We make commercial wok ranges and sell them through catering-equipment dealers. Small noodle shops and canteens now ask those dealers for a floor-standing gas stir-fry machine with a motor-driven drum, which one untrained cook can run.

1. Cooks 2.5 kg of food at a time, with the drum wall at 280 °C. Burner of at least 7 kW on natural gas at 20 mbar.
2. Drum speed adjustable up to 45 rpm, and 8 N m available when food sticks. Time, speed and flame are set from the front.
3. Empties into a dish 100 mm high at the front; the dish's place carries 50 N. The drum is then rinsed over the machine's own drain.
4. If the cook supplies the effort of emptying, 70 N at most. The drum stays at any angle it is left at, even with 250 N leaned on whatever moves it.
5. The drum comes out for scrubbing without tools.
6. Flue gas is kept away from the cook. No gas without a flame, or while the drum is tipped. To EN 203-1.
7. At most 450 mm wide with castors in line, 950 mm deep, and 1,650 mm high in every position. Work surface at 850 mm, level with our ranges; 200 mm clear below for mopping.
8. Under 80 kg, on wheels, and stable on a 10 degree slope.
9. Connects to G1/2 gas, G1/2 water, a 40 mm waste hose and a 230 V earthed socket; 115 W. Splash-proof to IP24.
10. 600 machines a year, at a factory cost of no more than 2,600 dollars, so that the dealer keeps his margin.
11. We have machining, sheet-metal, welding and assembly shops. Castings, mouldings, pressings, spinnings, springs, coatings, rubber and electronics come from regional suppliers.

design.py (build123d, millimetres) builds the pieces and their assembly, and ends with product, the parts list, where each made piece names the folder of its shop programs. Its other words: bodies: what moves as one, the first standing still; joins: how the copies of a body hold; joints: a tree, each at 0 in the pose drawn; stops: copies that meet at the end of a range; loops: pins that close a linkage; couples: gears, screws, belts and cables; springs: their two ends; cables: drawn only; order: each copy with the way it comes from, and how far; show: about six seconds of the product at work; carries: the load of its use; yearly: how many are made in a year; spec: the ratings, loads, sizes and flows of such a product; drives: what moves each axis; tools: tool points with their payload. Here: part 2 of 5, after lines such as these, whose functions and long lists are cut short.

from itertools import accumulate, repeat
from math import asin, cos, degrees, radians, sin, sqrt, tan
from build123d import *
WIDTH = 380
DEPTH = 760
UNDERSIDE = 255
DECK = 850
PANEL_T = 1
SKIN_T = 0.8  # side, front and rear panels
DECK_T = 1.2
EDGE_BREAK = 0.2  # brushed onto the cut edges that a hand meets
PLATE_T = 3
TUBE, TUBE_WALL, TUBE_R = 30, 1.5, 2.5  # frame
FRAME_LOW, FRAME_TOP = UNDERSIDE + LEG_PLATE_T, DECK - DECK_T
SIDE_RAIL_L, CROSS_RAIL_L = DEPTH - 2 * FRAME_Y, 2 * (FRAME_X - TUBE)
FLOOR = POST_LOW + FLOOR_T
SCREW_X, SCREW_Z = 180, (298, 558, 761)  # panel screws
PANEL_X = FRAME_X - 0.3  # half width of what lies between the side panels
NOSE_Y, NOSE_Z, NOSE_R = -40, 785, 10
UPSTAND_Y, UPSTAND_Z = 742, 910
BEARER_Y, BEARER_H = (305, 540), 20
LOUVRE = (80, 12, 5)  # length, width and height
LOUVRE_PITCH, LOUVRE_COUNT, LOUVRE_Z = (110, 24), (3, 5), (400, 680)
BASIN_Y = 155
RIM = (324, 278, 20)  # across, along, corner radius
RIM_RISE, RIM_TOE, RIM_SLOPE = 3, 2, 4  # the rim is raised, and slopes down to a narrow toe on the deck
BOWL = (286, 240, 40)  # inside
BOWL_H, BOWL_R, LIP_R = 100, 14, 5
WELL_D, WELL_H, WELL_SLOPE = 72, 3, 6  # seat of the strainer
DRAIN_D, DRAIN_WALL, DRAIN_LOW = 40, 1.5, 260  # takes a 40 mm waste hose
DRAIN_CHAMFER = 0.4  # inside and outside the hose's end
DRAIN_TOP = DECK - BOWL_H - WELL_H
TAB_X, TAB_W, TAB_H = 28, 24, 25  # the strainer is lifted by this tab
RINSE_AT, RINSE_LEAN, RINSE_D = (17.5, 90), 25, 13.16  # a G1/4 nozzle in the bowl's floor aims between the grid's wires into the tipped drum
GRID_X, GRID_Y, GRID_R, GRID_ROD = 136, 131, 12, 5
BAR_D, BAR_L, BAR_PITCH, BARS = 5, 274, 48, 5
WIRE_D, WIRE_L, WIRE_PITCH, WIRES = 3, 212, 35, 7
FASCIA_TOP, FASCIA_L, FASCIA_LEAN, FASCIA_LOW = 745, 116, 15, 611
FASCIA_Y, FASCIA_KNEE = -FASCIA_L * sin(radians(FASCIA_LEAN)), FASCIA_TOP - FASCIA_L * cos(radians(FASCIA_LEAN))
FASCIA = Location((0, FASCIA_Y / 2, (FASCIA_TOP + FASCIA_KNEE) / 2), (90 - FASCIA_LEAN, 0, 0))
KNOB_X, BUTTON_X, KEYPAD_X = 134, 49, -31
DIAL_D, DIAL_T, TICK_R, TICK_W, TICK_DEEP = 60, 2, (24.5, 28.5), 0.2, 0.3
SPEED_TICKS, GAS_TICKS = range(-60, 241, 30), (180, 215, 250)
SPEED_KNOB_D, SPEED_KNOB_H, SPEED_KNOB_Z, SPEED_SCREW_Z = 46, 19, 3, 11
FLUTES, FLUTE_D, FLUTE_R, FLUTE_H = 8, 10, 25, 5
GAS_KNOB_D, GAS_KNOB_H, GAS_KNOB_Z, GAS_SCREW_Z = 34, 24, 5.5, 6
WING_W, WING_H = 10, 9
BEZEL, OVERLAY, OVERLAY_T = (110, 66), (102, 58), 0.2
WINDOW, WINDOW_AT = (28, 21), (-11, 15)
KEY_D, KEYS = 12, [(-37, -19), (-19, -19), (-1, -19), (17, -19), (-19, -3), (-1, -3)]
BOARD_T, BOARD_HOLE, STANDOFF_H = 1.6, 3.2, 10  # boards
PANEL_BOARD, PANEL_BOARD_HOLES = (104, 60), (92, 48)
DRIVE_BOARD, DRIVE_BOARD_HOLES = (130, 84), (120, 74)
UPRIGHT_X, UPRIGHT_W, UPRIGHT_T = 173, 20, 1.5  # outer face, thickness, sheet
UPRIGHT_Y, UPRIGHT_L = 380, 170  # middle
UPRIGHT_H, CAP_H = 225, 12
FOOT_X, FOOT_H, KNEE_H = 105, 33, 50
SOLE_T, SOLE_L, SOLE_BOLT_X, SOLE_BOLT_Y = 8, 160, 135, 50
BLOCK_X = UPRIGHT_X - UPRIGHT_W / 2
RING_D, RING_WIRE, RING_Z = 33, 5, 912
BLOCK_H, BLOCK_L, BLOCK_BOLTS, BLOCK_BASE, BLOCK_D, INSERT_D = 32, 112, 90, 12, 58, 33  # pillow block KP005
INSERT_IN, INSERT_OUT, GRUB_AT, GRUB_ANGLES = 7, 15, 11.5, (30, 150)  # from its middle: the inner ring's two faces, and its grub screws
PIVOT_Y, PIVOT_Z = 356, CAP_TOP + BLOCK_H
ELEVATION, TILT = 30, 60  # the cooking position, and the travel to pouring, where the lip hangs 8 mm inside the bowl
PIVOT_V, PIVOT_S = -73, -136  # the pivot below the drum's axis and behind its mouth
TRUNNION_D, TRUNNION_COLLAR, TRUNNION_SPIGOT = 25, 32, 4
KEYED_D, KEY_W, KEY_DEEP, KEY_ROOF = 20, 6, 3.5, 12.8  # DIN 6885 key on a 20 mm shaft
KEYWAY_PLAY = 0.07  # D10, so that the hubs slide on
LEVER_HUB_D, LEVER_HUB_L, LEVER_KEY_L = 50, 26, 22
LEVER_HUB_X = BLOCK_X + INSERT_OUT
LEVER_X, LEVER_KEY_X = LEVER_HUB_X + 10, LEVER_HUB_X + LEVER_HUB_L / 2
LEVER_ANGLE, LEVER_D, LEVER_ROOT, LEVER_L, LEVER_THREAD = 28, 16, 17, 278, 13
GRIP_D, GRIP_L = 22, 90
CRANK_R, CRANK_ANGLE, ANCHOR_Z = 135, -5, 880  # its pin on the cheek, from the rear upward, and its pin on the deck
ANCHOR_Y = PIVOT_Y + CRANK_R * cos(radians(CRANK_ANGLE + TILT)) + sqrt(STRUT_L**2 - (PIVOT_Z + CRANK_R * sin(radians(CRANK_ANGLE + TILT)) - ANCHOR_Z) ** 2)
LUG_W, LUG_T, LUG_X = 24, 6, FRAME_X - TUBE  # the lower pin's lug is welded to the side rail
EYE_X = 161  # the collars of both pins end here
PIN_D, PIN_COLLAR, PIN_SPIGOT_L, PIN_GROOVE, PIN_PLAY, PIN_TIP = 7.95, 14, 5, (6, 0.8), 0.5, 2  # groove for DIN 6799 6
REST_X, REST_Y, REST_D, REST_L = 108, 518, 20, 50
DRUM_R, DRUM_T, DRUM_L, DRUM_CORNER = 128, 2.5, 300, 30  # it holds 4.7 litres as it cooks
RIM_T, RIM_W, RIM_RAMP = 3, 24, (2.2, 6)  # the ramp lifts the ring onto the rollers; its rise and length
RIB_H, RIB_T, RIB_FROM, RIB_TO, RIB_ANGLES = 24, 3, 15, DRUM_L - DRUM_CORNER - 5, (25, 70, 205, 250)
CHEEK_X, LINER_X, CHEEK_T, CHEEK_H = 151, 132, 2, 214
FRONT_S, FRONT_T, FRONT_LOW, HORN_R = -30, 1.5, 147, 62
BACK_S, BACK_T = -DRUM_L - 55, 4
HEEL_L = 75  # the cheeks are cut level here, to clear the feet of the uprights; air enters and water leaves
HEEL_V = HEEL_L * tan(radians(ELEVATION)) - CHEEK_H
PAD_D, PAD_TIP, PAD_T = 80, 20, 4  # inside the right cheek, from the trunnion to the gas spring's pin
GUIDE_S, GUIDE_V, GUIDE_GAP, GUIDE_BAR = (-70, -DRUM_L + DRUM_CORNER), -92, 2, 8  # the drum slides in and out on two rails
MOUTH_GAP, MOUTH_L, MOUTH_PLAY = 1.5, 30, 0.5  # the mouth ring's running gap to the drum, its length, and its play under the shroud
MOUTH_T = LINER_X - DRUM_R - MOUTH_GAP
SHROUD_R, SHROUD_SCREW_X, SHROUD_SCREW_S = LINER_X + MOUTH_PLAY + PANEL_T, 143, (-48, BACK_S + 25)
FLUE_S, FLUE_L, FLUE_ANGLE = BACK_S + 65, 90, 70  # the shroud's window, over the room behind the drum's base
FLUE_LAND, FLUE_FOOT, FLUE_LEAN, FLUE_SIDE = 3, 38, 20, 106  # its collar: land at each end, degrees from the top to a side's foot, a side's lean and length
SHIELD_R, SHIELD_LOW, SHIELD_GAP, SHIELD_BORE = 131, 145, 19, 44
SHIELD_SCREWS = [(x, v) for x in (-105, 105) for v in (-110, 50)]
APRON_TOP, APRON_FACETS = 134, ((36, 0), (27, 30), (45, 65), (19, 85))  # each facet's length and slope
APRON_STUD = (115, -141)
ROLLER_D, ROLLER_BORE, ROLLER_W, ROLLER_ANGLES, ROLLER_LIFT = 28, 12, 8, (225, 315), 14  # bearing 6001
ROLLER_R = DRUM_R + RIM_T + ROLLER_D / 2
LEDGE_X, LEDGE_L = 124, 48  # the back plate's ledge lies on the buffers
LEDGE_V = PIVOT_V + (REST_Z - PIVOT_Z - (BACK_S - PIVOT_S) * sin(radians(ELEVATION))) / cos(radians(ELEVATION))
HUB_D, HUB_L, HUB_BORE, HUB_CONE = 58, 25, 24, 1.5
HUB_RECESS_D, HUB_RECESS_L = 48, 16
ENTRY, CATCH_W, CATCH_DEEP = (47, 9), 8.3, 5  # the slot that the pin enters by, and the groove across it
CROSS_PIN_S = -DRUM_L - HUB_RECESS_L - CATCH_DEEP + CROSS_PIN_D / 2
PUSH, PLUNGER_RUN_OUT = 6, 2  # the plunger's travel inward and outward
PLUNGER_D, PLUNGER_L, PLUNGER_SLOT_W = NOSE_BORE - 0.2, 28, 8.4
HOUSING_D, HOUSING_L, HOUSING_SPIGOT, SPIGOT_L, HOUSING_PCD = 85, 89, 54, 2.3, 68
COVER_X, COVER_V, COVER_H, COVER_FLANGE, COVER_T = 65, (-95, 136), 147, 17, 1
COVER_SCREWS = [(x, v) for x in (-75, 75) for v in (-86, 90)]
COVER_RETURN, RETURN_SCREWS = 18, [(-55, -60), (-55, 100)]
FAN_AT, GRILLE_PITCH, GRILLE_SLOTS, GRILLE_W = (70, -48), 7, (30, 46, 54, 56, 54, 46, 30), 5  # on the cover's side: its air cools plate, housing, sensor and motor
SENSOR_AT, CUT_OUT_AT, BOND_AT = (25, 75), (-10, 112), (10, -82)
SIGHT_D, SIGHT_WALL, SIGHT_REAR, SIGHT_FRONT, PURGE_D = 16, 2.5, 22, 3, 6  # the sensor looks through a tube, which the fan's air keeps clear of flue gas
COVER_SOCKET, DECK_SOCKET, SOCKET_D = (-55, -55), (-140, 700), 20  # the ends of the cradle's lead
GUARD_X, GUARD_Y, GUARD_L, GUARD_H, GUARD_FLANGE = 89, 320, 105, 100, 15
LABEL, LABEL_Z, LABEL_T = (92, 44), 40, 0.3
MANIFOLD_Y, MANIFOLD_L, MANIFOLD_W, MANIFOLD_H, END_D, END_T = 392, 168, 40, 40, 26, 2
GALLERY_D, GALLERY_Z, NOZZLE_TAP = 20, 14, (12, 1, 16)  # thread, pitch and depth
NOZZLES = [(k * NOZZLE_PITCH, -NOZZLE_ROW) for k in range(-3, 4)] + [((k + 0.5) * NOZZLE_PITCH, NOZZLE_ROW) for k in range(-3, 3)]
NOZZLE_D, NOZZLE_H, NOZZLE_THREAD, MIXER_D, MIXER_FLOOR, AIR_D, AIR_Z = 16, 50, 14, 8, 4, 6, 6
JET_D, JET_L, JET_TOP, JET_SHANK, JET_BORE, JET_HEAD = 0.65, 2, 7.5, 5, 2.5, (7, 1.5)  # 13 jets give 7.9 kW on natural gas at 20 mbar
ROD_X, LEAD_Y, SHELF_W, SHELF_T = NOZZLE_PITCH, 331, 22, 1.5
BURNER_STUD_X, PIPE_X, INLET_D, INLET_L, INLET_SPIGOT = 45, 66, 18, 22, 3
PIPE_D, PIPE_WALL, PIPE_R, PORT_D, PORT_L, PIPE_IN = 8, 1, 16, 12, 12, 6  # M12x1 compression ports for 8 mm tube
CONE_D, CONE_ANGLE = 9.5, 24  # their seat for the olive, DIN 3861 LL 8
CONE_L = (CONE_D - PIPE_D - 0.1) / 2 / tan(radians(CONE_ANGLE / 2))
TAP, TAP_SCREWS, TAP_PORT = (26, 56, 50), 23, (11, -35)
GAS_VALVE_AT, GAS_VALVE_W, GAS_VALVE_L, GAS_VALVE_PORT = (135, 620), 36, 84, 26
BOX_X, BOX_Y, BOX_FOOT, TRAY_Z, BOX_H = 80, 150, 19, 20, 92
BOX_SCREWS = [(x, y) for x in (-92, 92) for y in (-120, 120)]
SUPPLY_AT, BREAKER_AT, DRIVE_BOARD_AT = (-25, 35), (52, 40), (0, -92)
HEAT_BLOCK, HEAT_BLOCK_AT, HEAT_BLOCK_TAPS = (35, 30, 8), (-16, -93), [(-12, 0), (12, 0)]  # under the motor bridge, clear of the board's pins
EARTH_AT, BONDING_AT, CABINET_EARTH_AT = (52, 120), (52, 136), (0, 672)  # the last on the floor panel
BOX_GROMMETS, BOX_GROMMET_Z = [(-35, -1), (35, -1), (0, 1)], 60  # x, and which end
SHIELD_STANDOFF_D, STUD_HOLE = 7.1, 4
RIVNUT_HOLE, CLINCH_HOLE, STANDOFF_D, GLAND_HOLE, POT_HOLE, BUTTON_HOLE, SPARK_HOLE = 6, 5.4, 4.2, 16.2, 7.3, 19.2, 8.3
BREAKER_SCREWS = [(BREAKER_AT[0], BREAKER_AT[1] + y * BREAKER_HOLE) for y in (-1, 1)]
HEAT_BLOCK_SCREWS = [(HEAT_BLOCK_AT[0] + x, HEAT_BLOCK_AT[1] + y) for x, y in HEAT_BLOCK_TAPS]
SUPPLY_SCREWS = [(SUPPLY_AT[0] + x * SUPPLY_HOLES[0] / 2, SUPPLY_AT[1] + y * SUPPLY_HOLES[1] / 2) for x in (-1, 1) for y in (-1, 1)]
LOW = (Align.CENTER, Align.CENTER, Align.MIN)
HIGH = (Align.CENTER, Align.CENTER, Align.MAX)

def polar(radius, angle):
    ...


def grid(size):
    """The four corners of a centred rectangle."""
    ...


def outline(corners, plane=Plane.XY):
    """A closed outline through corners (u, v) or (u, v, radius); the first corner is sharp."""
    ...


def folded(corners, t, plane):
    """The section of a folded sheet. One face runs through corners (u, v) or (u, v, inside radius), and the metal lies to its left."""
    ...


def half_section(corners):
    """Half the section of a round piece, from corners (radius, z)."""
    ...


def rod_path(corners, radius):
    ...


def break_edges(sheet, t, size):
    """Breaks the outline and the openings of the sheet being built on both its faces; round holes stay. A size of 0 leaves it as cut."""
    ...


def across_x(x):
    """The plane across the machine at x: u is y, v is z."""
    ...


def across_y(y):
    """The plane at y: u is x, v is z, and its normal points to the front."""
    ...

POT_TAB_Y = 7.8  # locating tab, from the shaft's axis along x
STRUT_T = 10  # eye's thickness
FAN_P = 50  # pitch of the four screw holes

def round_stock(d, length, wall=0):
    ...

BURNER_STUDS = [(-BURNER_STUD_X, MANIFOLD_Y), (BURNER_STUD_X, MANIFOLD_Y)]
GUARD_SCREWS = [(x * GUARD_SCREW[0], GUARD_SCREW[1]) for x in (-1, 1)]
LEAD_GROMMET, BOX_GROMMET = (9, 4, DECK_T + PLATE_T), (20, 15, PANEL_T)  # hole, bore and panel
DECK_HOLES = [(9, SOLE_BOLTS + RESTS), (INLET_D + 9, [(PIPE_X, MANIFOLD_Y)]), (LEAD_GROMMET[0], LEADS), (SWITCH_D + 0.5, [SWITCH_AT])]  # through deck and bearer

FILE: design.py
def make_deck(edge_break=EDGE_BREAK):
    section = [(DEPTH, UPSTAND_Z), (UPSTAND_Y, UPSTAND_Z), (UPSTAND_Y, DECK), (NOSE_Y, DECK, NOSE_R - DECK_T), (NOSE_Y, NOSE_Z), (-1, NOSE_Z)]
    with BuildPart() as deck:
        extrude(folded(section, DECK_T, Plane.YZ), WIDTH / 2, both=True)
        with BuildSketch(Plane.XY.offset(DECK)):
            with Locations((0, BASIN_Y)):
                RectangleRounded(BOWL[0] + 2 * LIP_R + 3, BOWL[1] + 2 * LIP_R + 3, BOWL[2] + LIP_R + 1.5)
            for d, places in [*DECK_HOLES, (8.5, BURNER_STUDS), (4.5, GUARD_SCREWS), (SOCKET_D + 0.5, [DECK_SOCKET])]:
                with Locations(*places):
                    Circle(d / 2)
            with Locations((LUG_X - LUG_T / 2, ANCHOR_Y)):
                Rectangle(LUG_T + 0.4, LUG_W + 0.4)
        extrude(amount=-DECK_T, mode=Mode.SUBTRACT)
        break_edges(deck, DECK_T, edge_break)
    return deck.part


def make_bearer():  # carries uprights and burner under the deck
    low = FRAME_TOP - BEARER_H
    with BuildPart() as bearer:
        extrude(folded([(BEARER_Y[1], low), (BEARER_Y[1], FRAME_TOP), (BEARER_Y[0], FRAME_TOP), (BEARER_Y[0], low)], PLATE_T, Plane.YZ), CROSS_RAIL_L / 2, both=True)
        with BuildSketch(Plane.XY.offset(FRAME_TOP)):
            for d, places in [*DECK_HOLES, (6.6, BURNER_STUDS), (CLINCH_HOLE, GUARD_SCREWS)]:
                with Locations(*places):
                    Circle(d / 2)
        extrude(amount=-PLATE_T, mode=Mode.SUBTRACT)
    return bearer.part


def make_front_panel(edge_break=EDGE_BREAK):
    top = FASCIA_LOW - 2
    with BuildPart() as panel:
        with BuildSketch():
            with Locations((0, (UNDERSIDE + top) / 2)):
                RectangleRounded(2 * PANEL_X, top - UNDERSIDE, 1.5)
            with Locations(*[(x, z) for x in (-SCREW_X, SCREW_X) for z in SCREW_Z[:2]]):
                Circle(2.5, mode=Mode.SUBTRACT)
        extrude(amount=SKIN_T)
        break_edges(panel, SKIN_T, edge_break)
    return panel.part


REAR_PANEL_Z = (UNDERSIDE, UPSTAND_Z - DECK_T - 0.5)
REAR_SCREWS = [(x, z) for x in (-SCREW_X, SCREW_X) for z in SCREW_Z]


def make_rear_panel():
    length, width, height = LOUVRE
    with BuildPart() as hood:
        extrude(outline([(-length / 2, 0), (length / 2, 0), (length / 2 - height, height), (height - length / 2, height)], Plane.XZ), width / 2, both=True)
        extrude(outline([(-width / 2, 0), (width / 2, 0), (-width / 2, height)], Plane.YZ), length / 2, both=True, mode=Mode.INTERSECT)
    with BuildPart() as outer_hood:
        add(hood.part)
        chamfer(outer_hood.edges().group_by(Axis.Y)[0].sort_by(Axis.Z)[1:], EDGE_BREAK)  # its lip
    with BuildPart() as panel:
        with BuildSketch():
            with Locations((0, sum(REAR_PANEL_Z) / 2)):
                Rectangle(2 * PANEL_X, REAR_PANEL_Z[1] - REAR_PANEL_Z[0])
            with Locations(*REAR_SCREWS):
                Circle(2.5, mode=Mode.SUBTRACT)
        extrude(amount=SKIN_T)
        break_edges(panel, SKIN_T, EDGE_BREAK)
        for form, z, mode in ((outer_hood, SKIN_T, Mode.ADD), (hood, 0, Mode.SUBTRACT)):
            with Locations(*[(0, y, z) for y in LOUVRE_Z]):
                with GridLocations(*LOUVRE_PITCH, *LOUVRE_COUNT):
                    add(form.part, mode=mode)
    return panel.part


# ======== Basin ========
def basin_form(skin):
    """All that lies above the basin's inner face (skin 0) or its outer face (skin PANEL_T); z = 0 is the deck."""
    toe = PANEL_T - skin
    top, bottom = toe + RIM_RISE, toe - BOWL_H
    with BuildPart() as raised:
        for z, inset in ((toe, RIM_TOE), (top, RIM_TOE + RIM_SLOPE)):
            with BuildSketch(Plane.XY.offset(z)):
                RectangleRounded(RIM[0] - 2 * inset - 2 * skin / 3, RIM[1] - 2 * inset - 2 * skin / 3, RIM[2] - inset - skin / 3)
        loft(ruled=True)
    with BuildPart() as form:
        with Locations((0, 0, toe)):
            Box(RIM[0] + 200, RIM[1] + 200, 30, align=LOW)
        add(raised.part, mode=Mode.SUBTRACT)
        with BuildSketch(Plane.XY.offset(top)):
            RectangleRounded(BOWL[0] + 2 * skin, BOWL[1] + 2 * skin, BOWL[2] + skin)
        extrude(amount=bottom - top)
        fillet(form.edges().group_by(Axis.Z)[0], BOWL_R + skin)
        fillet(form.faces().filter_by(Plane.XY).sort_by(Axis.Z)[-2].inner_wires()[0].edges(), LIP_R + PANEL_T - skin)
        with Locations((0, 0, bottom)):
            Cone(WELL_D / 2 + skin / 4, WELL_D / 2 + WELL_SLOPE + skin / 4, WELL_H, align=HIGH)
    return form.part


RINSE_HOLE = ((RINSE_AT[0], RINSE_AT[1] - BASIN_Y), 13.5)  # place and diameter


def make_basin():
    outer, inner = basin_form(PANEL_T), basin_form(0)
    with BuildPart() as basin:
        with BuildSketch(Plane.XY.offset(10)):
            RectangleRounded(*RIM)
            Circle(DRAIN_D / 2 - DRAIN_WALL, mode=Mode.SUBTRACT)
            with Locations(RINSE_HOLE[0]):
                Circle(RINSE_HOLE[1] / 2, mode=Mode.SUBTRACT)
        extrude(amount=-2 * BOWL_H)
        add(outer, mode=Mode.INTERSECT)
        add(inner, mode=Mode.SUBTRACT)
        break_edges(basin, PANEL_T, EDGE_BREAK)
    return basin.part


def make_drain_pipe():
    with BuildPart() as pipe:
        add(round_stock(DRAIN_D, DRAIN_TOP - DRAIN_LOW, DRAIN_WALL))
        chamfer(pipe.edges().filter_by(GeomType.CIRCLE).group_by(Axis.Z)[0], DRAIN_CHAMFER)
    return pipe.part


def make_strainer():
    root = TAB_X - 4 * PANEL_T
    with BuildPart() as strainer:
        with BuildSketch():
            Circle(WELL_D / 2 - 0.5)
            with Locations((root, 0)):
                Rectangle(WELL_D, WELL_D, align=(Align.MIN, Align.CENTER), mode=Mode.SUBTRACT)
            Circle(4, mode=Mode.SUBTRACT)
            with PolarLocations(12, 6):
                Circle(4, mode=Mode.SUBTRACT)
        extrude(amount=PANEL_T)
        extrude(folded([(root, 0), (TAB_X, 0), (TAB_X, TAB_H)], PANEL_T, Plane.XZ), TAB_W / 2, both=True)
        fillet(strainer.edges().filter_by(Axis.X).group_by(Axis.Z)[-1], 6)
    return strainer.part


def bent_rod(corners, radius, d, wall=0):
    path = rod_path(corners, radius)
    with BuildPart() as rod:
        with BuildSketch(Plane(path @ 0, z_dir=path % 0)):
            Circle(d / 2)
            if wall:
                Circle(d / 2 - wall, mode=Mode.SUBTRACT)
        sweep(path=path)
    return rod.part


GRID_LOOP = [(0.5, GRID_Y, 0), (GRID_X, GRID_Y, 0), (GRID_X, -GRID_Y, 0), (-GRID_X, -GRID_Y, 0), (-GRID_X, GRID_Y, 0), (-0.5, GRID_Y, 0)]


def make_grid_frame():
    return bent_rod(GRID_LOOP, GRID_R, GRID_ROD)


def make_grid_bar():
    return round_stock(BAR_D, BAR_L)


def make_grid_wire():
    return round_stock(WIRE_D, WIRE_L)


# ======== Fascia and controls ========
def make_fascia(edge_break=EDGE_BREAK):
    """The lip at its foot tucks in behind the front panel."""
    section = [(0, NOSE_Z - 1), (0, FASCIA_TOP), (FASCIA_Y, FASCIA_KNEE), (FASCIA_Y, FASCIA_LOW), (PANEL_T, FASCIA_LOW), (PANEL_T, FASCIA_LOW - 15)]
    with BuildPart() as fascia:
        extrude(folded(section, PANEL_T, Plane.YZ), PANEL_X, both=True)
        with BuildSketch(Plane(FASCIA)):
            with Locations((-KNOB_X, 0)):
                Circle(POT_HOLE / 2)
                with Locations((POT_TAB_Y, 0)):
                    Circle(1.5)
            with Locations((KNOB_X, 0)):
                Circle(6)
                with Locations((0, -TAP_SCREWS), (0, TAP_SCREWS)):
                    Circle(2.25)
            with Locations((BUTTON_X, 0)):
                Circle(BUTTON_HOLE / 2)
            with Locations((KEYPAD_X, 0)):
                with Locations(WINDOW_AT):
                    RectangleRounded(*WINDOW, 1)
                with Locations(*KEYS):
                    Circle(KEY_D / 2)
                with Locations(*grid(PANEL_BOARD_HOLES)):
                    Circle(STANDOFF_D / 2)
        extrude(amount=-PANEL_T, mode=Mode.SUBTRACT)
        with BuildSketch(Plane.XZ):
            with Locations((-SCREW_X, SCREW_Z[2]), (SCREW_X, SCREW_Z[2])):
                Circle(2.5)
        extrude(amount=-PANEL_T, mode=Mode.SUBTRACT)
        break_edges(fascia, PANEL_T, edge_break)
    return fascia.part


def make_keypad_bezel():
    with BuildPart() as bezel:
        with BuildSketch():
            RectangleRounded(*BEZEL, 5)
            RectangleRounded(OVERLAY[0] + 0.5, OVERLAY[1] + 0.5, 2, mode=Mode.SUBTRACT)
        extrude(amount=PANEL_T)
    return bezel.part


def make_keypad_spacer():
    with BuildPart() as spacer:  # adhesive on both faces; it lifts the overlay 0.2 mm off the switches
        add(make_keypad_overlay())
        with Locations(*KEYS):
            Hole(KEY_D / 2 + 1)
    return spacer.part


def make_keypad_overlay():
    """The thin film seals the keys, and follows their 0.25 mm of travel."""
    with BuildPart() as overlay:
        with BuildSketch():
            RectangleRounded(*OVERLAY, 2)
            with Locations(WINDOW_AT):
                RectangleRounded(WINDOW[0] - 4, WINDOW[1] - 4, 1, mode=Mode.SUBTRACT)
        extrude(amount=OVERLAY_T)
    return overlay.part


def make_display_window():
    with BuildPart() as window:
        with BuildSketch():
            RectangleRounded(WINDOW[0] - 0.5, WINDOW[1] - 0.5, 1)
        extrude(amount=PANEL_T)
    return window.part


def dial(holes, ticks):
    with BuildPart() as disc:
        with BuildSketch():
            Circle(DIAL_D / 2)
            for d, at in holes:
                with Locations(at):
                    Circle(d / 2, mode=Mode.SUBTRACT)
        extrude(amount=DIAL_T)
        with BuildSketch(Plane.XY.offset(DIAL_T)):
            with Locations(*[Location(polar(sum(TICK_R) / 2, a), a) for a in ticks]):
                Rectangle(TICK_R[1] - TICK_R[0], TICK_W)
        extrude(amount=-TICK_DEEP, mode=Mode.SUBTRACT)
    return disc.part


def make_speed_dial():
    return dial([(POT_HOLE, (0, 0)), (3, (POT_TAB_Y, 0))], SPEED_TICKS)


def make_gas_dial():
    return dial([(12, (0, 0)), (4.5, (0, -TAP_SCREWS)), (4.5, (0, TAP_SCREWS))], GAS_TICKS)


def knob_outside(d, h):
    return [(d / 2 - 2, h), (d / 2, h - 2), (d / 2, 0)]


SPEED_KNOB_BORES = ((14, 4), (6.05, 16.5))  # diameter and depth: room for the nut, and the shaft
GAS_KNOB_BORE = (8.05, 13.5)


def make_speed_knob():
    with BuildPart() as knob:
        revolve(half_section([(0, SPEED_KNOB_H), *knob_outside(SPEED_KNOB_D, SPEED_KNOB_H), (0, 0)]), Axis.Z)
        for d, depth in SPEED_KNOB_BORES:
            Cylinder(d / 2, depth, align=LOW, mode=Mode.SUBTRACT)
        with Locations((0, 0, SPEED_KNOB_H)):
            with PolarLocations(FLUTE_R, FLUTES, 180 / FLUTES):
                Cylinder(FLUTE_D / 2, FLUTE_H, align=HIGH, mode=Mode.SUBTRACT)
        with Locations(Location((0, 0, SPEED_SCREW_Z), (-90, 0, 0))):
            Cylinder(2, SPEED_KNOB_D, align=LOW, mode=Mode.SUBTRACT)  # M4 set screw
    return knob.part


def make_gas_knob():
    with BuildPart() as knob:
        revolve(half_section([(0, GAS_KNOB_H), *knob_outside(GAS_KNOB_D, GAS_KNOB_H), (0, 0)]), Axis.Z)
        Cylinder(GAS_KNOB_BORE[0] / 2, GAS_KNOB_BORE[1], align=LOW, mode=Mode.SUBTRACT)
        with Locations(*[(x * (WING_W + GAS_KNOB_D) / 2, 0, GAS_KNOB_H) for x in (-1, 1)]):
            Box(GAS_KNOB_D, GAS_KNOB_D + 2, WING_H, align=HIGH, mode=Mode.SUBTRACT)
        with Locations(Location((0, 0, GAS_SCREW_Z), (90, 0, 0))):
            Cylinder(2, GAS_KNOB_D, align=LOW, mode=Mode.SUBTRACT)  # M4 set screw
    return knob.part


def bare_board(size, holes):
    with BuildPart() as board:
        with BuildSketch():
            Rectangle(*size)
            with Locations(*grid(holes)):
                Circle(BOARD_HOLE / 2, mode=Mode.SUBTRACT)
        extrude(amount=BOARD_T)
    return board.part


def make_panel_board():
    return bare_board(PANEL_BOARD, PANEL_BOARD_HOLES)


def make_drive_board():
    return bare_board(DRIVE_BOARD, DRIVE_BOARD_HOLES)


def make_heat_block():
    """Leads the motor bridge's heat from the board's underside into the tray."""
    with BuildPart() as block:
        Box(*HEAT_BLOCK, align=LOW)
        with Locations(*[(x, y, HEAT_BLOCK[2]) for x, y in HEAT_BLOCK_TAPS]):
            Hole(1.5)  # M3
    return block.part


def make_thermal_pad():  # drawn as it fills the gap under the board
    with BuildPart() as pad:
        Box(*HEAT_BLOCK[:2], STANDOFF_H - PANEL_T - HEAT_BLOCK[2], align=LOW)
    return pad.part


def make_control_tray():
    """A hat section keeps the electrics off the floor; its ends fold up to close the lid."""
    t, foot = PANEL_T, BOX_X + BOX_FOOT
    hat = [(foot, t), (BOX_X, t), (BOX_X, TRAY_Z), (-BOX_X, TRAY_Z), (-BOX_X, t), (-foot, t)]
    ends = [(-BOX_Y, BOX_H - t - 1.5), (-BOX_Y, TRAY_Z - t), (BOX_Y, TRAY_Z - t), (BOX_Y, BOX_H - t - 1.5)]
    with BuildPart() as tray:
        extrude(folded(hat, t, Plane.XZ), BOX_Y - 3 * t, both=True)
        extrude(folded(ends, t, Plane.YZ), BOX_X - 3 * t, both=True)
        with BuildSketch():
            with Locations(*BOX_SCREWS):
                Circle(2.5)
            with Locations(*SUPPLY_SCREWS, *BREAKER_SCREWS, *HEAT_BLOCK_SCREWS):
                Circle(1.7)
            with Locations(DRIVE_BOARD_AT):
                with Locations(*grid(DRIVE_BOARD_HOLES)):
                    Circle(STANDOFF_D / 2)
            with Locations(EARTH_AT, BONDING_AT):
                Circle(STUD_HOLE / 2)
        extrude(amount=TRAY_Z, mode=Mode.SUBTRACT)
        with Locations(*[Location((x, end * BOX_Y, BOX_GROMMET_Z), (90, 0, 0)) for x, end in BOX_GROMMETS]):
            Cylinder(BOX_GROMMET[0] / 2, 4 * t, mode=Mode.SUBTRACT)
    return tray.part


def make_control_lid():
    t, x, foot = PANEL_T, BOX_X + 0.5 + PANEL_T, BOX_X + BOX_FOOT
    with BuildPart() as lid:
        extrude(folded([(foot, 2 * t), (x, 2 * t), (x, BOX_H), (-x, BOX_H), (-x, 2 * t), (-foot, 2 * t)], t, Plane.XZ), BOX_Y, both=True)
        with BuildSketch():
            with Locations(*BOX_SCREWS):
                Circle(2.5)
            with Locations(BREAKER_AT):
                RectangleRounded(32, 18, 2)  # the breaker's toggle
        extrude(amount=BOX_H, mode=Mode.SUBTRACT)
        with BuildSketch(Plane.YZ):
            with Locations((0, BOX_GROMMET_Z)):
                with GridLocations(20, 0, 12, 1):
                    SlotOverall(36, 4, rotation=90)  # vents
        extrude(amount=foot, both=True, mode=Mode.SUBTRACT)
    return lid.part


# ======== Uprights (origin on the deck, in the machine's middle, halfway along the upright) ========
WALL_H = UPRIGHT_H - CAP_H
INNER_X = UPRIGHT_X - UPRIGHT_W


def make_upright_shell():
    half = UPRIGHT_L / 2
    face = [(FOOT_X, 0), (UPRIGHT_X + 1, 0), (UPRIGHT_X + 1, WALL_H), (INNER_X, WALL_H), (INNER_X, KNEE_H, UPRIGHT_T), (FOOT_X, FOOT_H, 2 * UPRIGHT_T)]
    with BuildPart() as shell:
        extrude(folded([(FOOT_X, -half), (UPRIGHT_X, -half), (UPRIGHT_X, half), (FOOT_X, half)], UPRIGHT_T, Plane.XY), WALL_H, dir=(0, 0, 1))
        extrude(outline(face, Plane.XZ), UPRIGHT_L, both=True, mode=Mode.INTERSECT)
    return shell.part


def make_upright_liner():
    with BuildPart() as liner:
        extrude(folded([(INNER_X, WALL_H), (INNER_X, KNEE_H), (FOOT_X, FOOT_H), (FOOT_X, 0)], UPRIGHT_T, Plane.XZ), UPRIGHT_L / 2 - UPRIGHT_T, both=True)
    return liner.part


BLOCK_SCREW_Y = (PIVOT_Y - BLOCK_BOLTS / 2, PIVOT_Y + BLOCK_BOLTS / 2)


def make_upright_cap():
    with BuildPart() as cap:
        Box(UPRIGHT_W, UPRIGHT_L, CAP_H, align=HIGH)
        with Locations(*[(0, y - UPRIGHT_Y) for y in BLOCK_SCREW_Y]):
            Hole(4)  # M8
    return cap.part


SOLE_X = (FOOT_X + UPRIGHT_T, UPRIGHT_X - UPRIGHT_T)


def make_upright_sole():
    with BuildPart() as sole:
        with Locations((sum(SOLE_X) / 2, 0)):
            Box(SOLE_X[1] - SOLE_X[0], SOLE_L, SOLE_T, align=LOW)
        with Locations((SOLE_BOLT_X, -SOLE_BOLT_Y), (SOLE_BOLT_X, SOLE_BOLT_Y)):
            Hole(4)  # M8
    return sole.part


def make_utensil_ring():
    with BuildPart() as ring:
        Torus(RING_D / 2, RING_WIRE / 2)
    return ring.part


def tapped(d, pitch, depth):
    """The room that a blind tapped hole takes, from z = 0 downward: the thread, and the core drilled three pitches further."""
    core = (d - pitch) / 2
    with BuildPart() as hole:
        revolve(half_section([(0, 0), (d / 2, 0), (d / 2, -depth), (core, -depth), (core, -depth - 3 * pitch), (0, -depth - 3 * pitch - 0.6 * core)]), Axis.Z)
    return hole.part


REST_POST = [(REST_D / 2 - 0.5, REST_L), (REST_D / 2, REST_L - 0.5), (REST_D / 2, 0.5), (REST_D / 2 - 0.5, 0)]
REST_TAPS = ((6, 1, 13), (8, 1.25, 15))  # top and foot: thread, pitch and depth


def make_rest_post():
    with BuildPart() as post:
        revolve(half_section([(0, REST_L), *REST_POST, (0, 0)]), Axis.Z)
        add(Pos(0, 0, REST_L) * tapped(*REST_TAPS[0]), mode=Mode.SUBTRACT)
        add(Rot(180, 0, 0) * tapped(*REST_TAPS[1]), mode=Mode.SUBTRACT)
    return post.part


PIN_HOLE = 8.2


def make_anchor_lug():  # the gas spring's foot: it passes the deck, and is welded to it and to the side rail
    with BuildPart() as lug:
        with BuildSketch():
            Circle(LUG_W / 2)
            Rectangle(LUG_W, ANCHOR_Z - FRAME_TOP + TUBE - TUBE_R, align=(Align.CENTER, Align.MAX))
            Circle(PIN_HOLE / 2, mode=Mode.SUBTRACT)
        extrude(amount=-LUG_T)
    return lug.part


# A pin's z = 0 is the face of its collar that the gas spring's eye lies on.
CRANK_COLLAR_L, ANCHOR_COLLAR_L = EYE_X - CHEEK_X, EYE_X - LUG_X
PIN_CLIP_Z = STRUT_T + PIN_PLAY
PIN_END = PIN_CLIP_Z + PIN_GROOVE[1] + PIN_TIP
PIN_JOURNAL = [(PIN_D / 2 - 0.5, PIN_END), (PIN_D / 2, PIN_END - 0.5), (PIN_D / 2, 0), (PIN_COLLAR / 2, 0)]


def pin_spigot(collar):
    end = -collar - PIN_SPIGOT_L
    return [(PIN_D / 2 - 0.5, end), (PIN_D / 2, end + 0.5), (PIN_D / 2, -collar), (PIN_COLLAR / 2, -collar)]


def spring_pin(collar):
    with BuildPart() as pin:
        revolve(half_section([(0, PIN_END), *PIN_JOURNAL, *pin_spigot(collar)[::-1], (0, -collar - PIN_SPIGOT_L)]), Axis.Z)
        with BuildSketch(Plane.XY.offset(PIN_CLIP_Z)):
            Circle(PIN_D)
            Circle(PIN_GROOVE[0] / 2, mode=Mode.SUBTRACT)
        extrude(amount=PIN_GROOVE[1], mode=Mode.SUBTRACT)
    return pin.part


def make_crank_pin():
    return spring_pin(CRANK_COLLAR_L)


def make_anchor_pin():
    return spring_pin(ANCHOR_COLLAR_L)


# ======== Burner ========
def make_manifold():
    """A square bar: the gallery along it breaks into the nozzles' holes."""
    with BuildPart() as manifold:
        Box(MANIFOLD_L, MANIFOLD_W, MANIFOLD_H, align=LOW)
        with Locations(Location((0, 0, GALLERY_Z), (0, 90, 0))):
            Hole(GALLERY_D / 2)
        with Locations(*[(x, y, MANIFOLD_H) for x, y in NOZZLES]):
            add(tapped(*NOZZLE_TAP), mode=Mode.SUBTRACT)
        with Locations((PIPE_X, 0, 0)):
            Cylinder(PORT_D / 2, GALLERY_Z - 4, align=LOW, mode=Mode.SUBTRACT)
    return manifold.part


def make_manifold_end():
    return round_stock(END_D, END_T)


def threaded_end(tip, shoulder, d, pitch):
    """Corners (radius, z) from a thread's chamfered tip to the relief at its shoulder."""
    way = 1 if shoulder > tip else -1
    root = d / 2 - 0.75 * pitch
    return [(root, tip), (d / 2, tip + way * 0.75 * pitch), (d / 2, shoulder - way * 2), (root, shoulder - way * 2), (root, shoulder)]


INLET_END = -INLET_L - PORT_L
INLET_SPIGOT_R, INLET_BORE = PORT_D / 2 - 0.1, 6


def port_socket():
    """The room in a compression port, from its mouth at z = 0 upward: the olive's cone, then the tube's socket."""
    r = PIPE_D / 2 + 0.05
    with BuildPart() as socket:
        revolve(half_section([(0, 0), (CONE_D / 2, 0), (r, CONE_L), (r, PIPE_IN), (0, PIPE_IN)]), Axis.Z)
    return socket.part

def make_burner_inlet():
    outside = [*threaded_end(INLET_END, -INLET_L, PORT_D, 1), (INLET_D / 2, -INLET_L), (INLET_D / 2, 0), (INLET_SPIGOT_R, 0), (INLET_SPIGOT_R, INLET_SPIGOT)]
    with BuildPart() as inlet:
        revolve(half_section([(0, INLET_END), *outside, (0, INLET_SPIGOT)]), Axis.Z)
        Hole(INLET_BORE / 2)
        add(Pos(0, 0, INLET_END) * port_socket(), mode=Mode.SUBTRACT)
    return inlet.part


def make_nozzle():
    """The jet draws air through the cross holes into the mixing bore, and drips run out by them. A bar through those holes screws it in."""
    outside = [*threaded_end(-NOZZLE_THREAD, 0, PORT_D, 1), (NOZZLE_D / 2, 0), (NOZZLE_D / 2, NOZZLE_H - 2), (NOZZLE_D / 2 - 1, NOZZLE_H)]
    inside = [(MIXER_D / 2, NOZZLE_H), (MIXER_D / 2, MIXER_FLOOR), (JET_SHANK / 2, MIXER_FLOOR), (JET_SHANK / 2, -NOZZLE_THREAD)]
    with BuildPart() as nozzle:
        revolve(half_section(outside + inside), Axis.Z)
        with Locations(Location((0, 0, AIR_Z), (90, 0, 0))):
            Hole(AIR_D / 2)
    return nozzle.part


JET_FOOT, JET_R = -NOZZLE_THREAD - JET_HEAD[1], JET_SHANK / 2 + 0.015  # pressed in
JET = [(1, JET_TOP), (JET_R, JET_TOP - 3), (JET_R, -NOZZLE_THREAD), (JET_HEAD[0] / 2, -NOZZLE_THREAD), (JET_HEAD[0] / 2, JET_FOOT)]


def make_jet():  # its pointed tip stands 4.5 mm above the air holes' sills, so that nothing collects over the orifice
    roof = JET_TOP - JET_L
    inside = [(JET_BORE / 2, JET_FOOT), (JET_BORE / 2, roof - 0.3 * JET_BORE), (JET_D / 2, roof - 0.3 * JET_D), (JET_D / 2, JET_TOP)]
    with BuildPart() as jet:
        revolve(half_section(JET + inside), Axis.Z)
    return jet.part


def make_burner_guard():
    """Origin on the deck, in the middle of its front."""
    t = DECK_T
    walls = [(-GUARD_X, GUARD_L), (-GUARD_X, 0), (GUARD_X, 0), (GUARD_X, GUARD_L)]
    with BuildPart() as guard:
        extrude(folded(walls, t, Plane.XY.offset(3 * t)), GUARD_H - 3 * t, dir=(0, 0, 1))
        extrude(folded([(0, 10), (0, t), (-GUARD_FLANGE - 5, t)], t, Plane.YZ), GUARD_X - 4 * t, both=True)
        side = extrude(folded([(-GUARD_X, 10), (-GUARD_X, t), (-GUARD_X - GUARD_FLANGE, t)], t, across_y(4 * t)), GUARD_L - 4 * t, dir=(0, 1, 0))
        mirror(side, Plane.YZ)
        with Locations(*[(x, y - GUARD_Y) for x, y in GUARD_SCREWS]):
            Hole(2.25, 2 * t)
    return guard.part


SHELF_L = 2 * (GUARD_X - DECK_T)


def make_electrode_shelf():  # welded between the guard's walls
    with BuildPart() as shelf:
        with BuildSketch():
            Rectangle(SHELF_L, SHELF_W)
            with Locations((-ROD_X, 0), (ROD_X, 0)):
                Circle(SPARK_HOLE / 2, mode=Mode.SUBTRACT)
        extrude(amount=-SHELF_T)
    return shelf.part


def make_warning_label():
    with BuildPart() as label:
        with BuildSketch():
            RectangleRounded(*LABEL, 2)
        extrude(amount=LABEL_T)
    return label.part


TAP_AT = FASCIA * Pos(KNOB_X, 0, -PANEL_T)
TAP_MOUTH = -TAP[0] / 2 - PORT_L
TAP_IN, TAP_OUT = ((TAP_AT * Pos(TAP_MOUTH, y * TAP_PORT[0], TAP_PORT[1])).position for y in (-1, 1))
VALVE_OUT = Vector(GAS_VALVE_AT[0] - GAS_VALVE_W / 2 - PORT_L, GAS_VALVE_AT[1], FLOOR + GAS_VALVE_PORT)
FEED_PIPE = [(TAP_IN.X + PIPE_IN, TAP_IN.Y, TAP_IN.Z), (PIPE_X, TAP_IN.Y, TAP_IN.Z), (PIPE_X, TAP_IN.Y, VALVE_OUT.Z),
             (PIPE_X, VALVE_OUT.Y, VALVE_OUT.Z), (VALVE_OUT.X + PIPE_IN, VALVE_OUT.Y, VALVE_OUT.Z)]
BURNER_PIPE = [(TAP_OUT.X + PIPE_IN, TAP_OUT.Y, TAP_OUT.Z), (PIPE_X, TAP_OUT.Y, TAP_OUT.Z), (PIPE_X, MANIFOLD_Y, TAP_OUT.Z), (PIPE_X, MANIFOLD_Y, DECK + INLET_END + PIPE_IN)]


def make_feed_pipe():
    return bent_rod(FEED_PIPE, PIPE_R, PIPE_D, PIPE_WALL)


def make_burner_pipe():
    return bent_rod(BURNER_PIPE, PIPE_R, PIPE_D, PIPE_WALL)


# ======== Cradle (in the coordinates of CRADLE) ========
ROLLERS = [polar(ROLLER_R, a) for a in ROLLER_ANGLES]
SHROUD_SCREWS = [(x * SHROUD_SCREW_X, s) for x in (-1, 1) for s in SHROUD_SCREW_S]
APRON_STUDS = [(x * APRON_STUD[0], APRON_STUD[1]) for x in (-1, 1)]
HOUSING_SCREWS = [polar(HOUSING_PCD / 2, a) for a in range(45, 360, 90)]
FRONT_REAR = FRONT_S - FRONT_T


def make_front_plate(edge_break=EDGE_BREAK):
    """Its two legs are rolled round the horns and close the cheeks from below."""
    with BuildPart() as plate:
        extrude(folded([(0, FRONT_S), (-CHEEK_H, FRONT_S, HORN_R - FRONT_T), (-CHEEK_H, BACK_S + HEEL_L)], FRONT_T, Plane.YZ), CHEEK_X, both=True)
        with BuildSketch():
            Circle(LINER_X)
            with Locations((0, -FRONT_LOW - CHEEK_H / 2)):
                RectangleRounded(2 * LINER_X, CHEEK_H, 2)
            with Locations(*ROLLERS):
                Circle(4.5)
            with Locations(*APRON_STUDS):
                Circle(STUD_HOLE / 2)
        extrude(amount=BACK_S, mode=Mode.SUBTRACT)
        break_edges(plate, FRONT_T, edge_break)
    return plate.part


def make_mouth_ring():  # the drum turns in it, and its long, narrow gap keeps the flue gas from the mouth and the cook
    return round_stock(2 * LINER_X, MOUTH_L, MOUTH_T)


def cheek_outline(top):
    low = FRONT_T - CHEEK_H
    return outline([(top, FRONT_REAR), (low, FRONT_REAR, HORN_R - FRONT_T), (low, BACK_S + HEEL_L), (HEEL_V, BACK_S), (top, BACK_S)], Plane.YZ)


CRANK_V, CRANK_S = PIVOT_V + CRANK_R * sin(radians(CRANK_ANGLE + ELEVATION)), PIVOT_S - CRANK_R * cos(radians(CRANK_ANGLE + ELEVATION))


def plain_cheek():
    with BuildPart() as cheek:
        extrude(folded([(CHEEK_X, -CHEEK_H), (CHEEK_X, 0), (LINER_X, 0)], CHEEK_T, Plane.XY), BACK_S, dir=(0, 0, 1))
        extrude(cheek_outline(1), CHEEK_X + 1, dir=(1, 0, 0), mode=Mode.INTERSECT)
        with Locations(Location((CHEEK_X, PIVOT_V, PIVOT_S), (0, 90, 0))):
            Hole(TRUNNION_D / 2 + 0.1)
        with Locations(*[Location((SHROUD_SCREW_X, 0, s), (90, 0, 0)) for s in SHROUD_SCREW_S]):
            Hole(CLINCH_HOLE / 2)
    return cheek.part


def make_right_cheek():
    with BuildPart() as cheek:
        add(plain_cheek())
        with Locations(Location((CHEEK_X, CRANK_V, CRANK_S), (0, 90, 0))):
            Hole(PIN_HOLE / 2)
    return cheek.part


def make_left_cheek():
    with BuildPart() as cheek:
        add(mirror(plain_cheek(), Plane.YZ, mode=Mode.PRIVATE))
    return cheek.part


def make_cheek_liner():
    """The air gap behind it keeps the flames off the cheek."""
    with BuildPart() as liner:
        extrude(cheek_outline(-CHEEK_T), PANEL_T, dir=(1, 0, 0))
    return liner.part


GUIDE_W, GUIDE_L = LINER_X - sqrt((DRUM_R + GUIDE_GAP) ** 2 - GUIDE_V**2), GUIDE_S[0] - GUIDE_S[1]


def make_guide_rail():
    """y = 0 is the edge on the liner, and x runs along the drum. The flue gas rises through its windows."""
    half, ramp = GUIDE_L / 2, 20
    with BuildPart() as rail:
        with BuildSketch():
            add(outline([(-half, 0), (half, 0), (half, GUIDE_W - 5, 3), (half - ramp, GUIDE_W), (ramp - half, GUIDE_W), (-half, GUIDE_W - 5, 3)]))
            with Locations((0, GUIDE_W / 2 - 1)):
                with GridLocations(half - GUIDE_BAR, 0, 2, 1):
                    RectangleRounded(half - 2 * GUIDE_BAR, GUIDE_W - 2 * GUIDE_BAR, 6, mode=Mode.SUBTRACT)
        extrude(amount=PLATE_T / 2, both=True)
    return rail.part


BACK_TAPS = [*COVER_SCREWS, CUT_OUT_AT, BOND_AT]  # M4


def make_back_plate(edge_break=EDGE_BREAK):
    root = LEDGE_V + 18
    ledge_end = (LEDGE_V + LEDGE_L * sin(radians(ELEVATION)), BACK_S - LEDGE_L * cos(radians(ELEVATION)))
    with BuildPart() as plate:
        with BuildSketch(Plane.XY.offset(BACK_S)):
            Circle(SHROUD_R)
            Rectangle(2 * CHEEK_X, -HEEL_V, align=(Align.CENTER, Align.MAX))
            RectangleRounded(2 * (COVER_X + COVER_FLANGE), 2 * COVER_V[1] + 4, 4)
            with Locations((0, root - CHEEK_H / 2)):
                Rectangle(2 * LEDGE_X + 8, CHEEK_H, mode=Mode.SUBTRACT)
        extrude(amount=-BACK_T)
        extrude(folded([(root + 5, BACK_S), (LEDGE_V, BACK_S), ledge_end], BACK_T, Plane.YZ), LEDGE_X, both=True)
        with BuildSketch(Plane.XY.offset(BACK_S)):
            Circle(HOUSING_SPIGOT / 2 + 0.1)
            with Locations(*HOUSING_SCREWS):
                Circle(4.25)
            with Locations(*SHIELD_SCREWS):
                Circle(2.4)
            with Locations(SENSOR_AT):
                Circle(SIGHT_D / 2 + 0.1)
            with Locations(*BACK_TAPS):
                Circle(2)
        extrude(amount=-BACK_T, mode=Mode.SUBTRACT)
        break_edges(plate, BACK_T, edge_break)
    return plate.part


def make_shroud(edge_break=EDGE_BREAK):
    lean = 3  # of its two short straights
    foot, apex = (SHROUD_R - PANEL_T * sin(radians(lean))) / cos(radians(lean)), SHROUD_R / sin(radians(lean))
    section = [(CHEEK_X, PANEL_T), (foot, PANEL_T), (0, apex, SHROUD_R - PANEL_T), (-foot, PANEL_T), (-CHEEK_X, PANEL_T)]
    with BuildPart() as shroud:
        extrude(folded(section, PANEL_T, Plane.XY.offset(FRONT_S)), FRONT_S - BACK_S - 0.5, dir=(0, 0, -1))
        with Locations(*[Location((x, 0, s), (90, 0, 0)) for x, s in SHROUD_SCREWS]):
            Hole(2.4, 2 * PANEL_T)
        with Locations(Location((0, 0, FLUE_S), (0, 0, 90 - FLUE_ANGLE / 2))):
            Cylinder(SHROUD_R + PANEL_T, FLUE_L, FLUE_ANGLE, align=(Align.MIN, Align.MIN, Align.CENTER), mode=Mode.SUBTRACT)
        break_edges(shroud, PANEL_T, edge_break)
    return shroud.part


FLUE_WALL = Plane(polar(SHROUD_R, 90 - FLUE_FOOT), (*polar(1, FLUE_LEAN), 0), (*polar(1, 90 + FLUE_LEAN), 0))  # at the foot of a side's inner face: x outward, z up the side
FLUE_HALF_L, FLUE_RELIEF = FLUE_L / 2 + FLUE_LAND, 2 * PANEL_T  # the reliefs at the foot of the bends are closed by the weld


def make_flue_collar_half():
    """z = 0 is the middle of the shroud's window. Two halves make a chimney that leads the flue gas up and to the rear."""
    section = [(-SHROUD_R, FLUE_HALF_L), (0, FLUE_HALF_L), (0, -FLUE_HALF_L), (-SHROUD_R, -FLUE_HALF_L)]
    outside, knee = (FLUE_WALL.from_local_coords((x, 0, FLUE_SIDE)) for x in (PANEL_T, -PANEL_T))
    with BuildPart() as half:
        extrude(folded(section, PANEL_T, FLUE_WALL), 2 * FLUE_SIDE, dir=FLUE_WALL.z_dir)
        side_view = outline([(0, 0), (SHROUD_R, 0), (SHROUD_R, outside.Y), (outside.X, outside.Y), (knee.X, knee.Y), (0, knee.Y)])
        extrude(side_view, FLUE_L, both=True, mode=Mode.INTERSECT)
        Cylinder(SHROUD_R, 2 * FLUE_L, mode=Mode.SUBTRACT)
        with Locations(*[Location(FLUE_WALL) * Pos(0, end * FLUE_HALF_L, 0) for end in (-1, 1)]):
            Box(2 * FLUE_RELIEF, 4 * PANEL_T, 2 * FLUE_RELIEF, mode=Mode.SUBTRACT)
    return half.part


def shield_blank(bore, screw_hole, t):
    with BuildPart() as blank:
        with BuildSketch():
            Circle(SHIELD_R)
            Rectangle(2 * SHIELD_R, SHIELD_LOW, align=(Align.CENTER, Align.MAX))
            for d, places in ((bore, [(0, 0)]), (screw_hole, SHIELD_SCREWS), (SIGHT_D + 1, [SENSOR_AT])):
                with Locations(*places):
                    Circle(d / 2, mode=Mode.SUBTRACT)
        extrude(amount=t)
    return blank.part


def make_heat_shield():  # with the blanket behind it, it keeps the flue gas off bearings, motor and sensors
    return shield_blank(SHIELD_BORE, SHIELD_STANDOFF_D, PANEL_T)


SIGHT_L, SENSOR_THREAD = SIGHT_REAR + BACK_T + SHIELD_GAP + PANEL_T + SIGHT_FRONT, (12, 1, 10)  # thread, pitch and depth


def make_sight_tube():
    """z = 0 is the end that the sensor screws into."""
    with BuildPart() as tube:
        add(round_stock(SIGHT_D, SIGHT_L, SIGHT_WALL))
        Cylinder(SENSOR_THREAD[0] / 2, SENSOR_THREAD[2], align=LOW, mode=Mode.SUBTRACT)
        with Locations(Location((0, 0, SIGHT_REAR - PURGE_D), (0, 90, 0))):
            Hole(PURGE_D / 2)
    return tube.part


APRON_CORNERS = [tuple(corner)[:2] for corner in accumulate((Vector(polar(length, 180 + slope)) for length, slope in APRON_FACETS), initial=Vector(-APRON_TOP, FRONT_REAR))]


def make_apron():
    """Swings over the burner while the drum pours."""
    with BuildPart() as apron:
        extrude(folded(APRON_CORNERS, PANEL_T, Plane.YZ), LINER_X - 1.5, both=True)
        with Locations(*[(x, v, FRONT_REAR) for x, v in APRON_STUDS]):
            Hole(2.4, 2 * PANEL_T)
    return apron.part


def make_motor_cover(edge_break=EDGE_BREAK):
    """z = 0 is the back plate's rear face. It comes off by four screws, and leaves its left side, with fan and socket, in place."""
    t, (low, high) = COVER_T, COVER_V
    edge = t + 0.5 - COVER_X
    side = [(edge, -COVER_H), (COVER_X, -COVER_H), (COVER_X, -t), (COVER_X + COVER_FLANGE, -t)]
    ends = [(low, -0.5), (low, -COVER_H), (high, -COVER_H), (high, -0.5)]
    with BuildPart() as cover:
        extrude(folded(side, t, across_y(low + 3 * t)), high - low - 6 * t, dir=(0, 1, 0))
        extrude(folded(ends, t, across_x(edge)), COVER_X - 3 * t - edge, dir=(1, 0, 0))
        with Locations(*COVER_SCREWS[2:]):
            Hole(2.4, 2 * t)
        with BuildSketch(Plane.XY.offset(-COVER_H)):
            with Locations((0, (low + high) / 2)):
                with GridLocations(0, 16, 1, 11):
                    SlotOverall(80, 4)  # vents
            with Locations(*RETURN_SCREWS):
                Circle(2.4)
        extrude(amount=t, mode=Mode.SUBTRACT)
        break_edges(cover, t, edge_break)
    return cover.part


def make_cover_side(edge_break=EDGE_BREAK):
    t, (low, high) = COVER_T, COVER_V
    section = [(-COVER_X - COVER_FLANGE, -t), (-COVER_X, -t), (-COVER_X, t - COVER_H), (COVER_RETURN - COVER_X, t - COVER_H)]
    with BuildPart() as side:
        extrude(folded(section, t, across_y(low)), high - low, dir=(0, 1, 0))
        with Locations(*[(-COVER_X, v, -COVER_H) for v in COVER_V]):
            Box(3 * COVER_RETURN, 8 * t, 8 * t, mode=Mode.SUBTRACT)  # clears the cover's corners
        with Locations(*COVER_SCREWS[:2]):
            Hole(2.4, 2 * t)
        with Locations(*[(*at, t - COVER_H) for at in RETURN_SCREWS]):
            Hole(CLINCH_HOLE / 2, 2 * t)
        with BuildSketch(across_x(-COVER_X)):
            with Locations(COVER_SOCKET):
                Circle(SOCKET_D / 2 + 0.25)
            with Locations(FAN_AT):
                with Locations(*grid((FAN_P, FAN_P))):
                    Circle(2.65)
                for k, length in enumerate(GRILLE_SLOTS):
                    with Locations((0, (k - len(GRILLE_SLOTS) // 2) * GRILLE_PITCH)):
                        SlotOverall(length, GRILLE_W)
        extrude(amount=t, mode=Mode.SUBTRACT)
        break_edges(side, t, edge_break)
    return side.part


def make_trunnion_pad():  # spreads the loads of lever and gas spring into the right cheek
    slope = degrees(asin((PAD_D - PAD_TIP) / 2 / CRANK_R))
    (x0, y0), (x1, y1) = polar(PAD_D / 2, 90 - slope), polar(PAD_TIP / 2, 90 - slope)
    with BuildPart() as pad:
        with BuildSketch():
            with BuildLine():
                ThreePointArc((x0, y0), (-PAD_D / 2, 0), (x0, -y0))
                Line((x0, -y0), (CRANK_R + x1, -y1))
                ThreePointArc((CRANK_R + x1, -y1), (CRANK_R + PAD_TIP / 2, 0), (CRANK_R + x1, y1))
                Line((CRANK_R + x1, y1), (x0, y0))
            make_face()
            Circle(TRUNNION_D / 2 + 0.1, mode=Mode.SUBTRACT)
            with Locations((CRANK_R, 0)):
                Circle(PIN_HOLE / 2, mode=Mode.SUBTRACT)
        extrude(amount=PAD_T)
    return pad.part


# A trunnion's z = 0 is the cheek's outer face; its seat is 25 g6, so that the pillow block slides on.
JOURNAL_R = TRUNNION_D / 2 - 0.01
COLLAR_L, SEAT_END = BLOCK_X - INSERT_IN - CHEEK_X, LEVER_HUB_X - CHEEK_X
TRUNNION_ROOT = [(JOURNAL_R, COLLAR_L), (TRUNNION_COLLAR / 2, COLLAR_L), (TRUNNION_COLLAR / 2, 0), (TRUNNION_D / 2, 0), (TRUNNION_D / 2, -TRUNNION_SPIGOT)]
LEFT_END = SEAT_END + 2
LEFT_TRUNNION = [(JOURNAL_R - 0.5, LEFT_END), (JOURNAL_R, LEFT_END - 1), *TRUNNION_ROOT]
STUB_R, STUB_END = KEYED_D / 2 - 0.015, SEAT_END + LEVER_HUB_L
RIGHT_TRUNNION = [(STUB_R - 0.8, STUB_END), (STUB_R, STUB_END - 0.8), (STUB_R, SEAT_END - 0.5), (JOURNAL_R - 0.5, SEAT_END - 0.5), (JOURNAL_R, SEAT_END - 1), *TRUNNION_ROOT]


def make_left_trunnion():
    with BuildPart() as trunnion:
        revolve(half_section([(0, LEFT_END), *LEFT_TRUNNION, (0, -TRUNNION_SPIGOT)]), Axis.Z)
    return trunnion.part


def key_seat(z, length):
    """The outline of a key along z on the +x side of a 20 mm shaft, at the depth of its seat."""
    with BuildSketch(across_x(KEYED_D / 2 - KEY_DEEP)) as seat:
        with Locations((0, z)):
            SlotOverall(length, KEY_W, rotation=90)
    return seat.sketch


def make_right_trunnion():
    with BuildPart() as trunnion:
        revolve(half_section([(0, STUB_END), *RIGHT_TRUNNION, (0, -TRUNNION_SPIGOT)]), Axis.Z)
        extrude(key_seat(LEVER_KEY_X - CHEEK_X, LEVER_KEY_L), KEY_W, mode=Mode.SUBTRACT)
    return trunnion.part


ROLLER_POST_D, ROLLER_STUD, ROLLER_POST_TAP = 17, 12, (5, 0.8, 12)
ROLLER_POST_END = ROLLER_LIFT + ROLLER_W - 0.2
ROLLER_SEAT = [(ROLLER_BORE / 2 - 0.4, ROLLER_POST_END), (ROLLER_BORE / 2 - 0.005, ROLLER_POST_END - 0.5), (ROLLER_BORE / 2 - 0.005, ROLLER_LIFT), (ROLLER_POST_D / 2, ROLLER_LIFT)]


def make_roller_post():
    with BuildPart() as post:
        revolve(half_section([(0, -ROLLER_STUD), *threaded_end(-ROLLER_STUD, 0, 8, 1.25), (ROLLER_POST_D / 2, 0), *ROLLER_SEAT[::-1], (0, ROLLER_POST_END)]), Axis.Z)
        add(Pos(0, 0, ROLLER_POST_END) * tapped(*ROLLER_POST_TAP), mode=Mode.SUBTRACT)
    return post.part


def keyway(width, roof, z, length):
    """The room of a keyway toward +x, from z upward."""
    with BuildPart() as way:
        with Locations((0, 0, z)):
            Box(roof, width, length, align=(Align.MIN, Align.CENTER, Align.MIN))
    return way.part


LEVER_HUB = [(LEVER_HUB_D / 2 - 1, LEVER_HUB_L), (LEVER_HUB_D / 2, LEVER_HUB_L - 1), (LEVER_HUB_D / 2, 1), (LEVER_HUB_D / 2 - 1, 0)]
LEVER_TURN = 90 - LEVER_ANGLE  # from the key, which points up, to the rod


def make_lever_hub():
    with BuildPart() as hub:
        revolve(half_section([(0, LEVER_HUB_L), *LEVER_HUB, (0, 0)]), Axis.Z)
        Hole(KEYED_D / 2)
        add(keyway(KEY_W + KEYWAY_PLAY, KEY_ROOF, 0, LEVER_HUB_L), mode=Mode.SUBTRACT)
        with Locations(Location((0, 0, LEVER_HUB_L / 2), (0, 90, 0))):
            Cylinder(3, LEVER_HUB_D, align=LOW, mode=Mode.SUBTRACT)  # M6 set screw over the key
        with Locations(Pos(0, 0, LEVER_X - LEVER_HUB_X) * Rot(0, 0, LEVER_TURN) * Location((LEVER_ROOT, 0, 0), (0, 90, 0))):
            Cylinder(LEVER_D / 2 + 0.05, LEVER_HUB_D, align=LOW, mode=Mode.SUBTRACT)
    return hub.part


def make_lever_rod():
    tip = LEVER_L + LEVER_THREAD
    with BuildPart() as rod:
        revolve(half_section([(0, tip), *threaded_end(tip, LEVER_L, 8, 1.25), (LEVER_D / 2, LEVER_L), (LEVER_D / 2, LEVER_ROOT), (0, LEVER_ROOT)]), Axis.Z)
    return rod.part


GRIP = [(GRIP_D / 2 - 2, GRIP_L), (GRIP_D / 2, GRIP_L - 8), (GRIP_D / 2, 3), (GRIP_D / 2 - 2, 0)]
GRIP_BORE = LEVER_D + 0.1


def make_lever_grip():
    with BuildPart() as grip:
        revolve(half_section([(0, GRIP_L), *GRIP, (0, 0)]), Axis.Z)
        Hole(GRIP_BORE / 2)
    return grip.part


# ======== Drum and spindle ========
def make_drum():
    with BuildPart() as drum:
        revolve(folded([(0, -DRUM_L), (DRUM_R, -DRUM_L, DRUM_CORNER - DRUM_T), (DRUM_R, 0)], DRUM_T, Plane.XZ), Axis.Z)
    return drum.part


RIM_RING = [(DRUM_R + RIM_T - RIM_RAMP[0], 0), (DRUM_R + RIM_T, RIM_RAMP[1]), (DRUM_R + RIM_T, RIM_W)]


def make_rim_ring():
    with BuildPart() as ring:
        revolve(half_section([(DRUM_R, 0), *RIM_RING, (DRUM_R, RIM_W)]), Axis.Z)
    return ring.part


def make_stirring_rib():
    """x = 0 is the edge on the drum's wall."""
    with BuildPart() as rib:
        extrude(outline([(0, -RIB_FROM), (-RIB_H, -RIB_FROM - RIB_H, 10), (-RIB_H, 6 - RIB_TO, 6), (0, -RIB_TO)], Plane.XZ), RIB_T / 2, both=True)
    return rib.part


# The hub's z = 0 is the drum's base.
DRUM_HUB = [(HUB_D / 2 - 1, -HUB_L), (HUB_D / 2, 1 - HUB_L), (HUB_D / 2, 0)]
HUB_MOUTH = [(HUB_BORE / 2 + HUB_CONE, -HUB_L), (HUB_BORE / 2, HUB_CONE - HUB_L)]
HUB_RECESS = [(HUB_RECESS_D / 2, 0), (HUB_RECESS_D / 2, -HUB_RECESS_L), (HUB_BORE / 2, -HUB_RECESS_L)]


def make_drum_hub():
    """The groove runs out through the wall, so that the hub drains and takes a brush."""
    with BuildPart() as hub:
        revolve(half_section([*DRUM_HUB, *HUB_RECESS, *HUB_MOUTH[::-1]]), Axis.Z)
        with BuildSketch():
            SlotOverall(*ENTRY, rotation=90)
        extrude(amount=-HUB_L, mode=Mode.SUBTRACT)
        Box(HUB_D + 2, CATCH_W, HUB_RECESS_L + CATCH_DEEP, align=HIGH, mode=Mode.SUBTRACT)
    return hub.part


PLUNGER = [(PLUNGER_D / 2 - 1, 0), (PLUNGER_D / 2, -1), (PLUNGER_D / 2, 0.5 - PLUNGER_L), (PLUNGER_D / 2 - 0.5, -PLUNGER_L)]
PLUNGER_SLOT_Z, PLUNGER_SLOT_L = CROSS_PIN_S + DRUM_L + (PUSH - PLUNGER_RUN_OUT) / 2, PLUNGER_SLOT_W + PUSH + PLUNGER_RUN_OUT


def make_plunger():  # the cross pin passes its slot, and keeps it in the spindle when the drum is off
    with BuildPart() as plunger:
        revolve(half_section([(0, 0), *PLUNGER, (0, -PLUNGER_L)]), Axis.Z)
        with BuildSketch(Plane.YZ):
            with Locations((0, PLUNGER_SLOT_Z)):
                SlotOverall(PLUNGER_SLOT_L, PLUNGER_SLOT_W, rotation=90)
        extrude(amount=PLUNGER_D, both=True, mode=Mode.SUBTRACT)
    return plunger.part
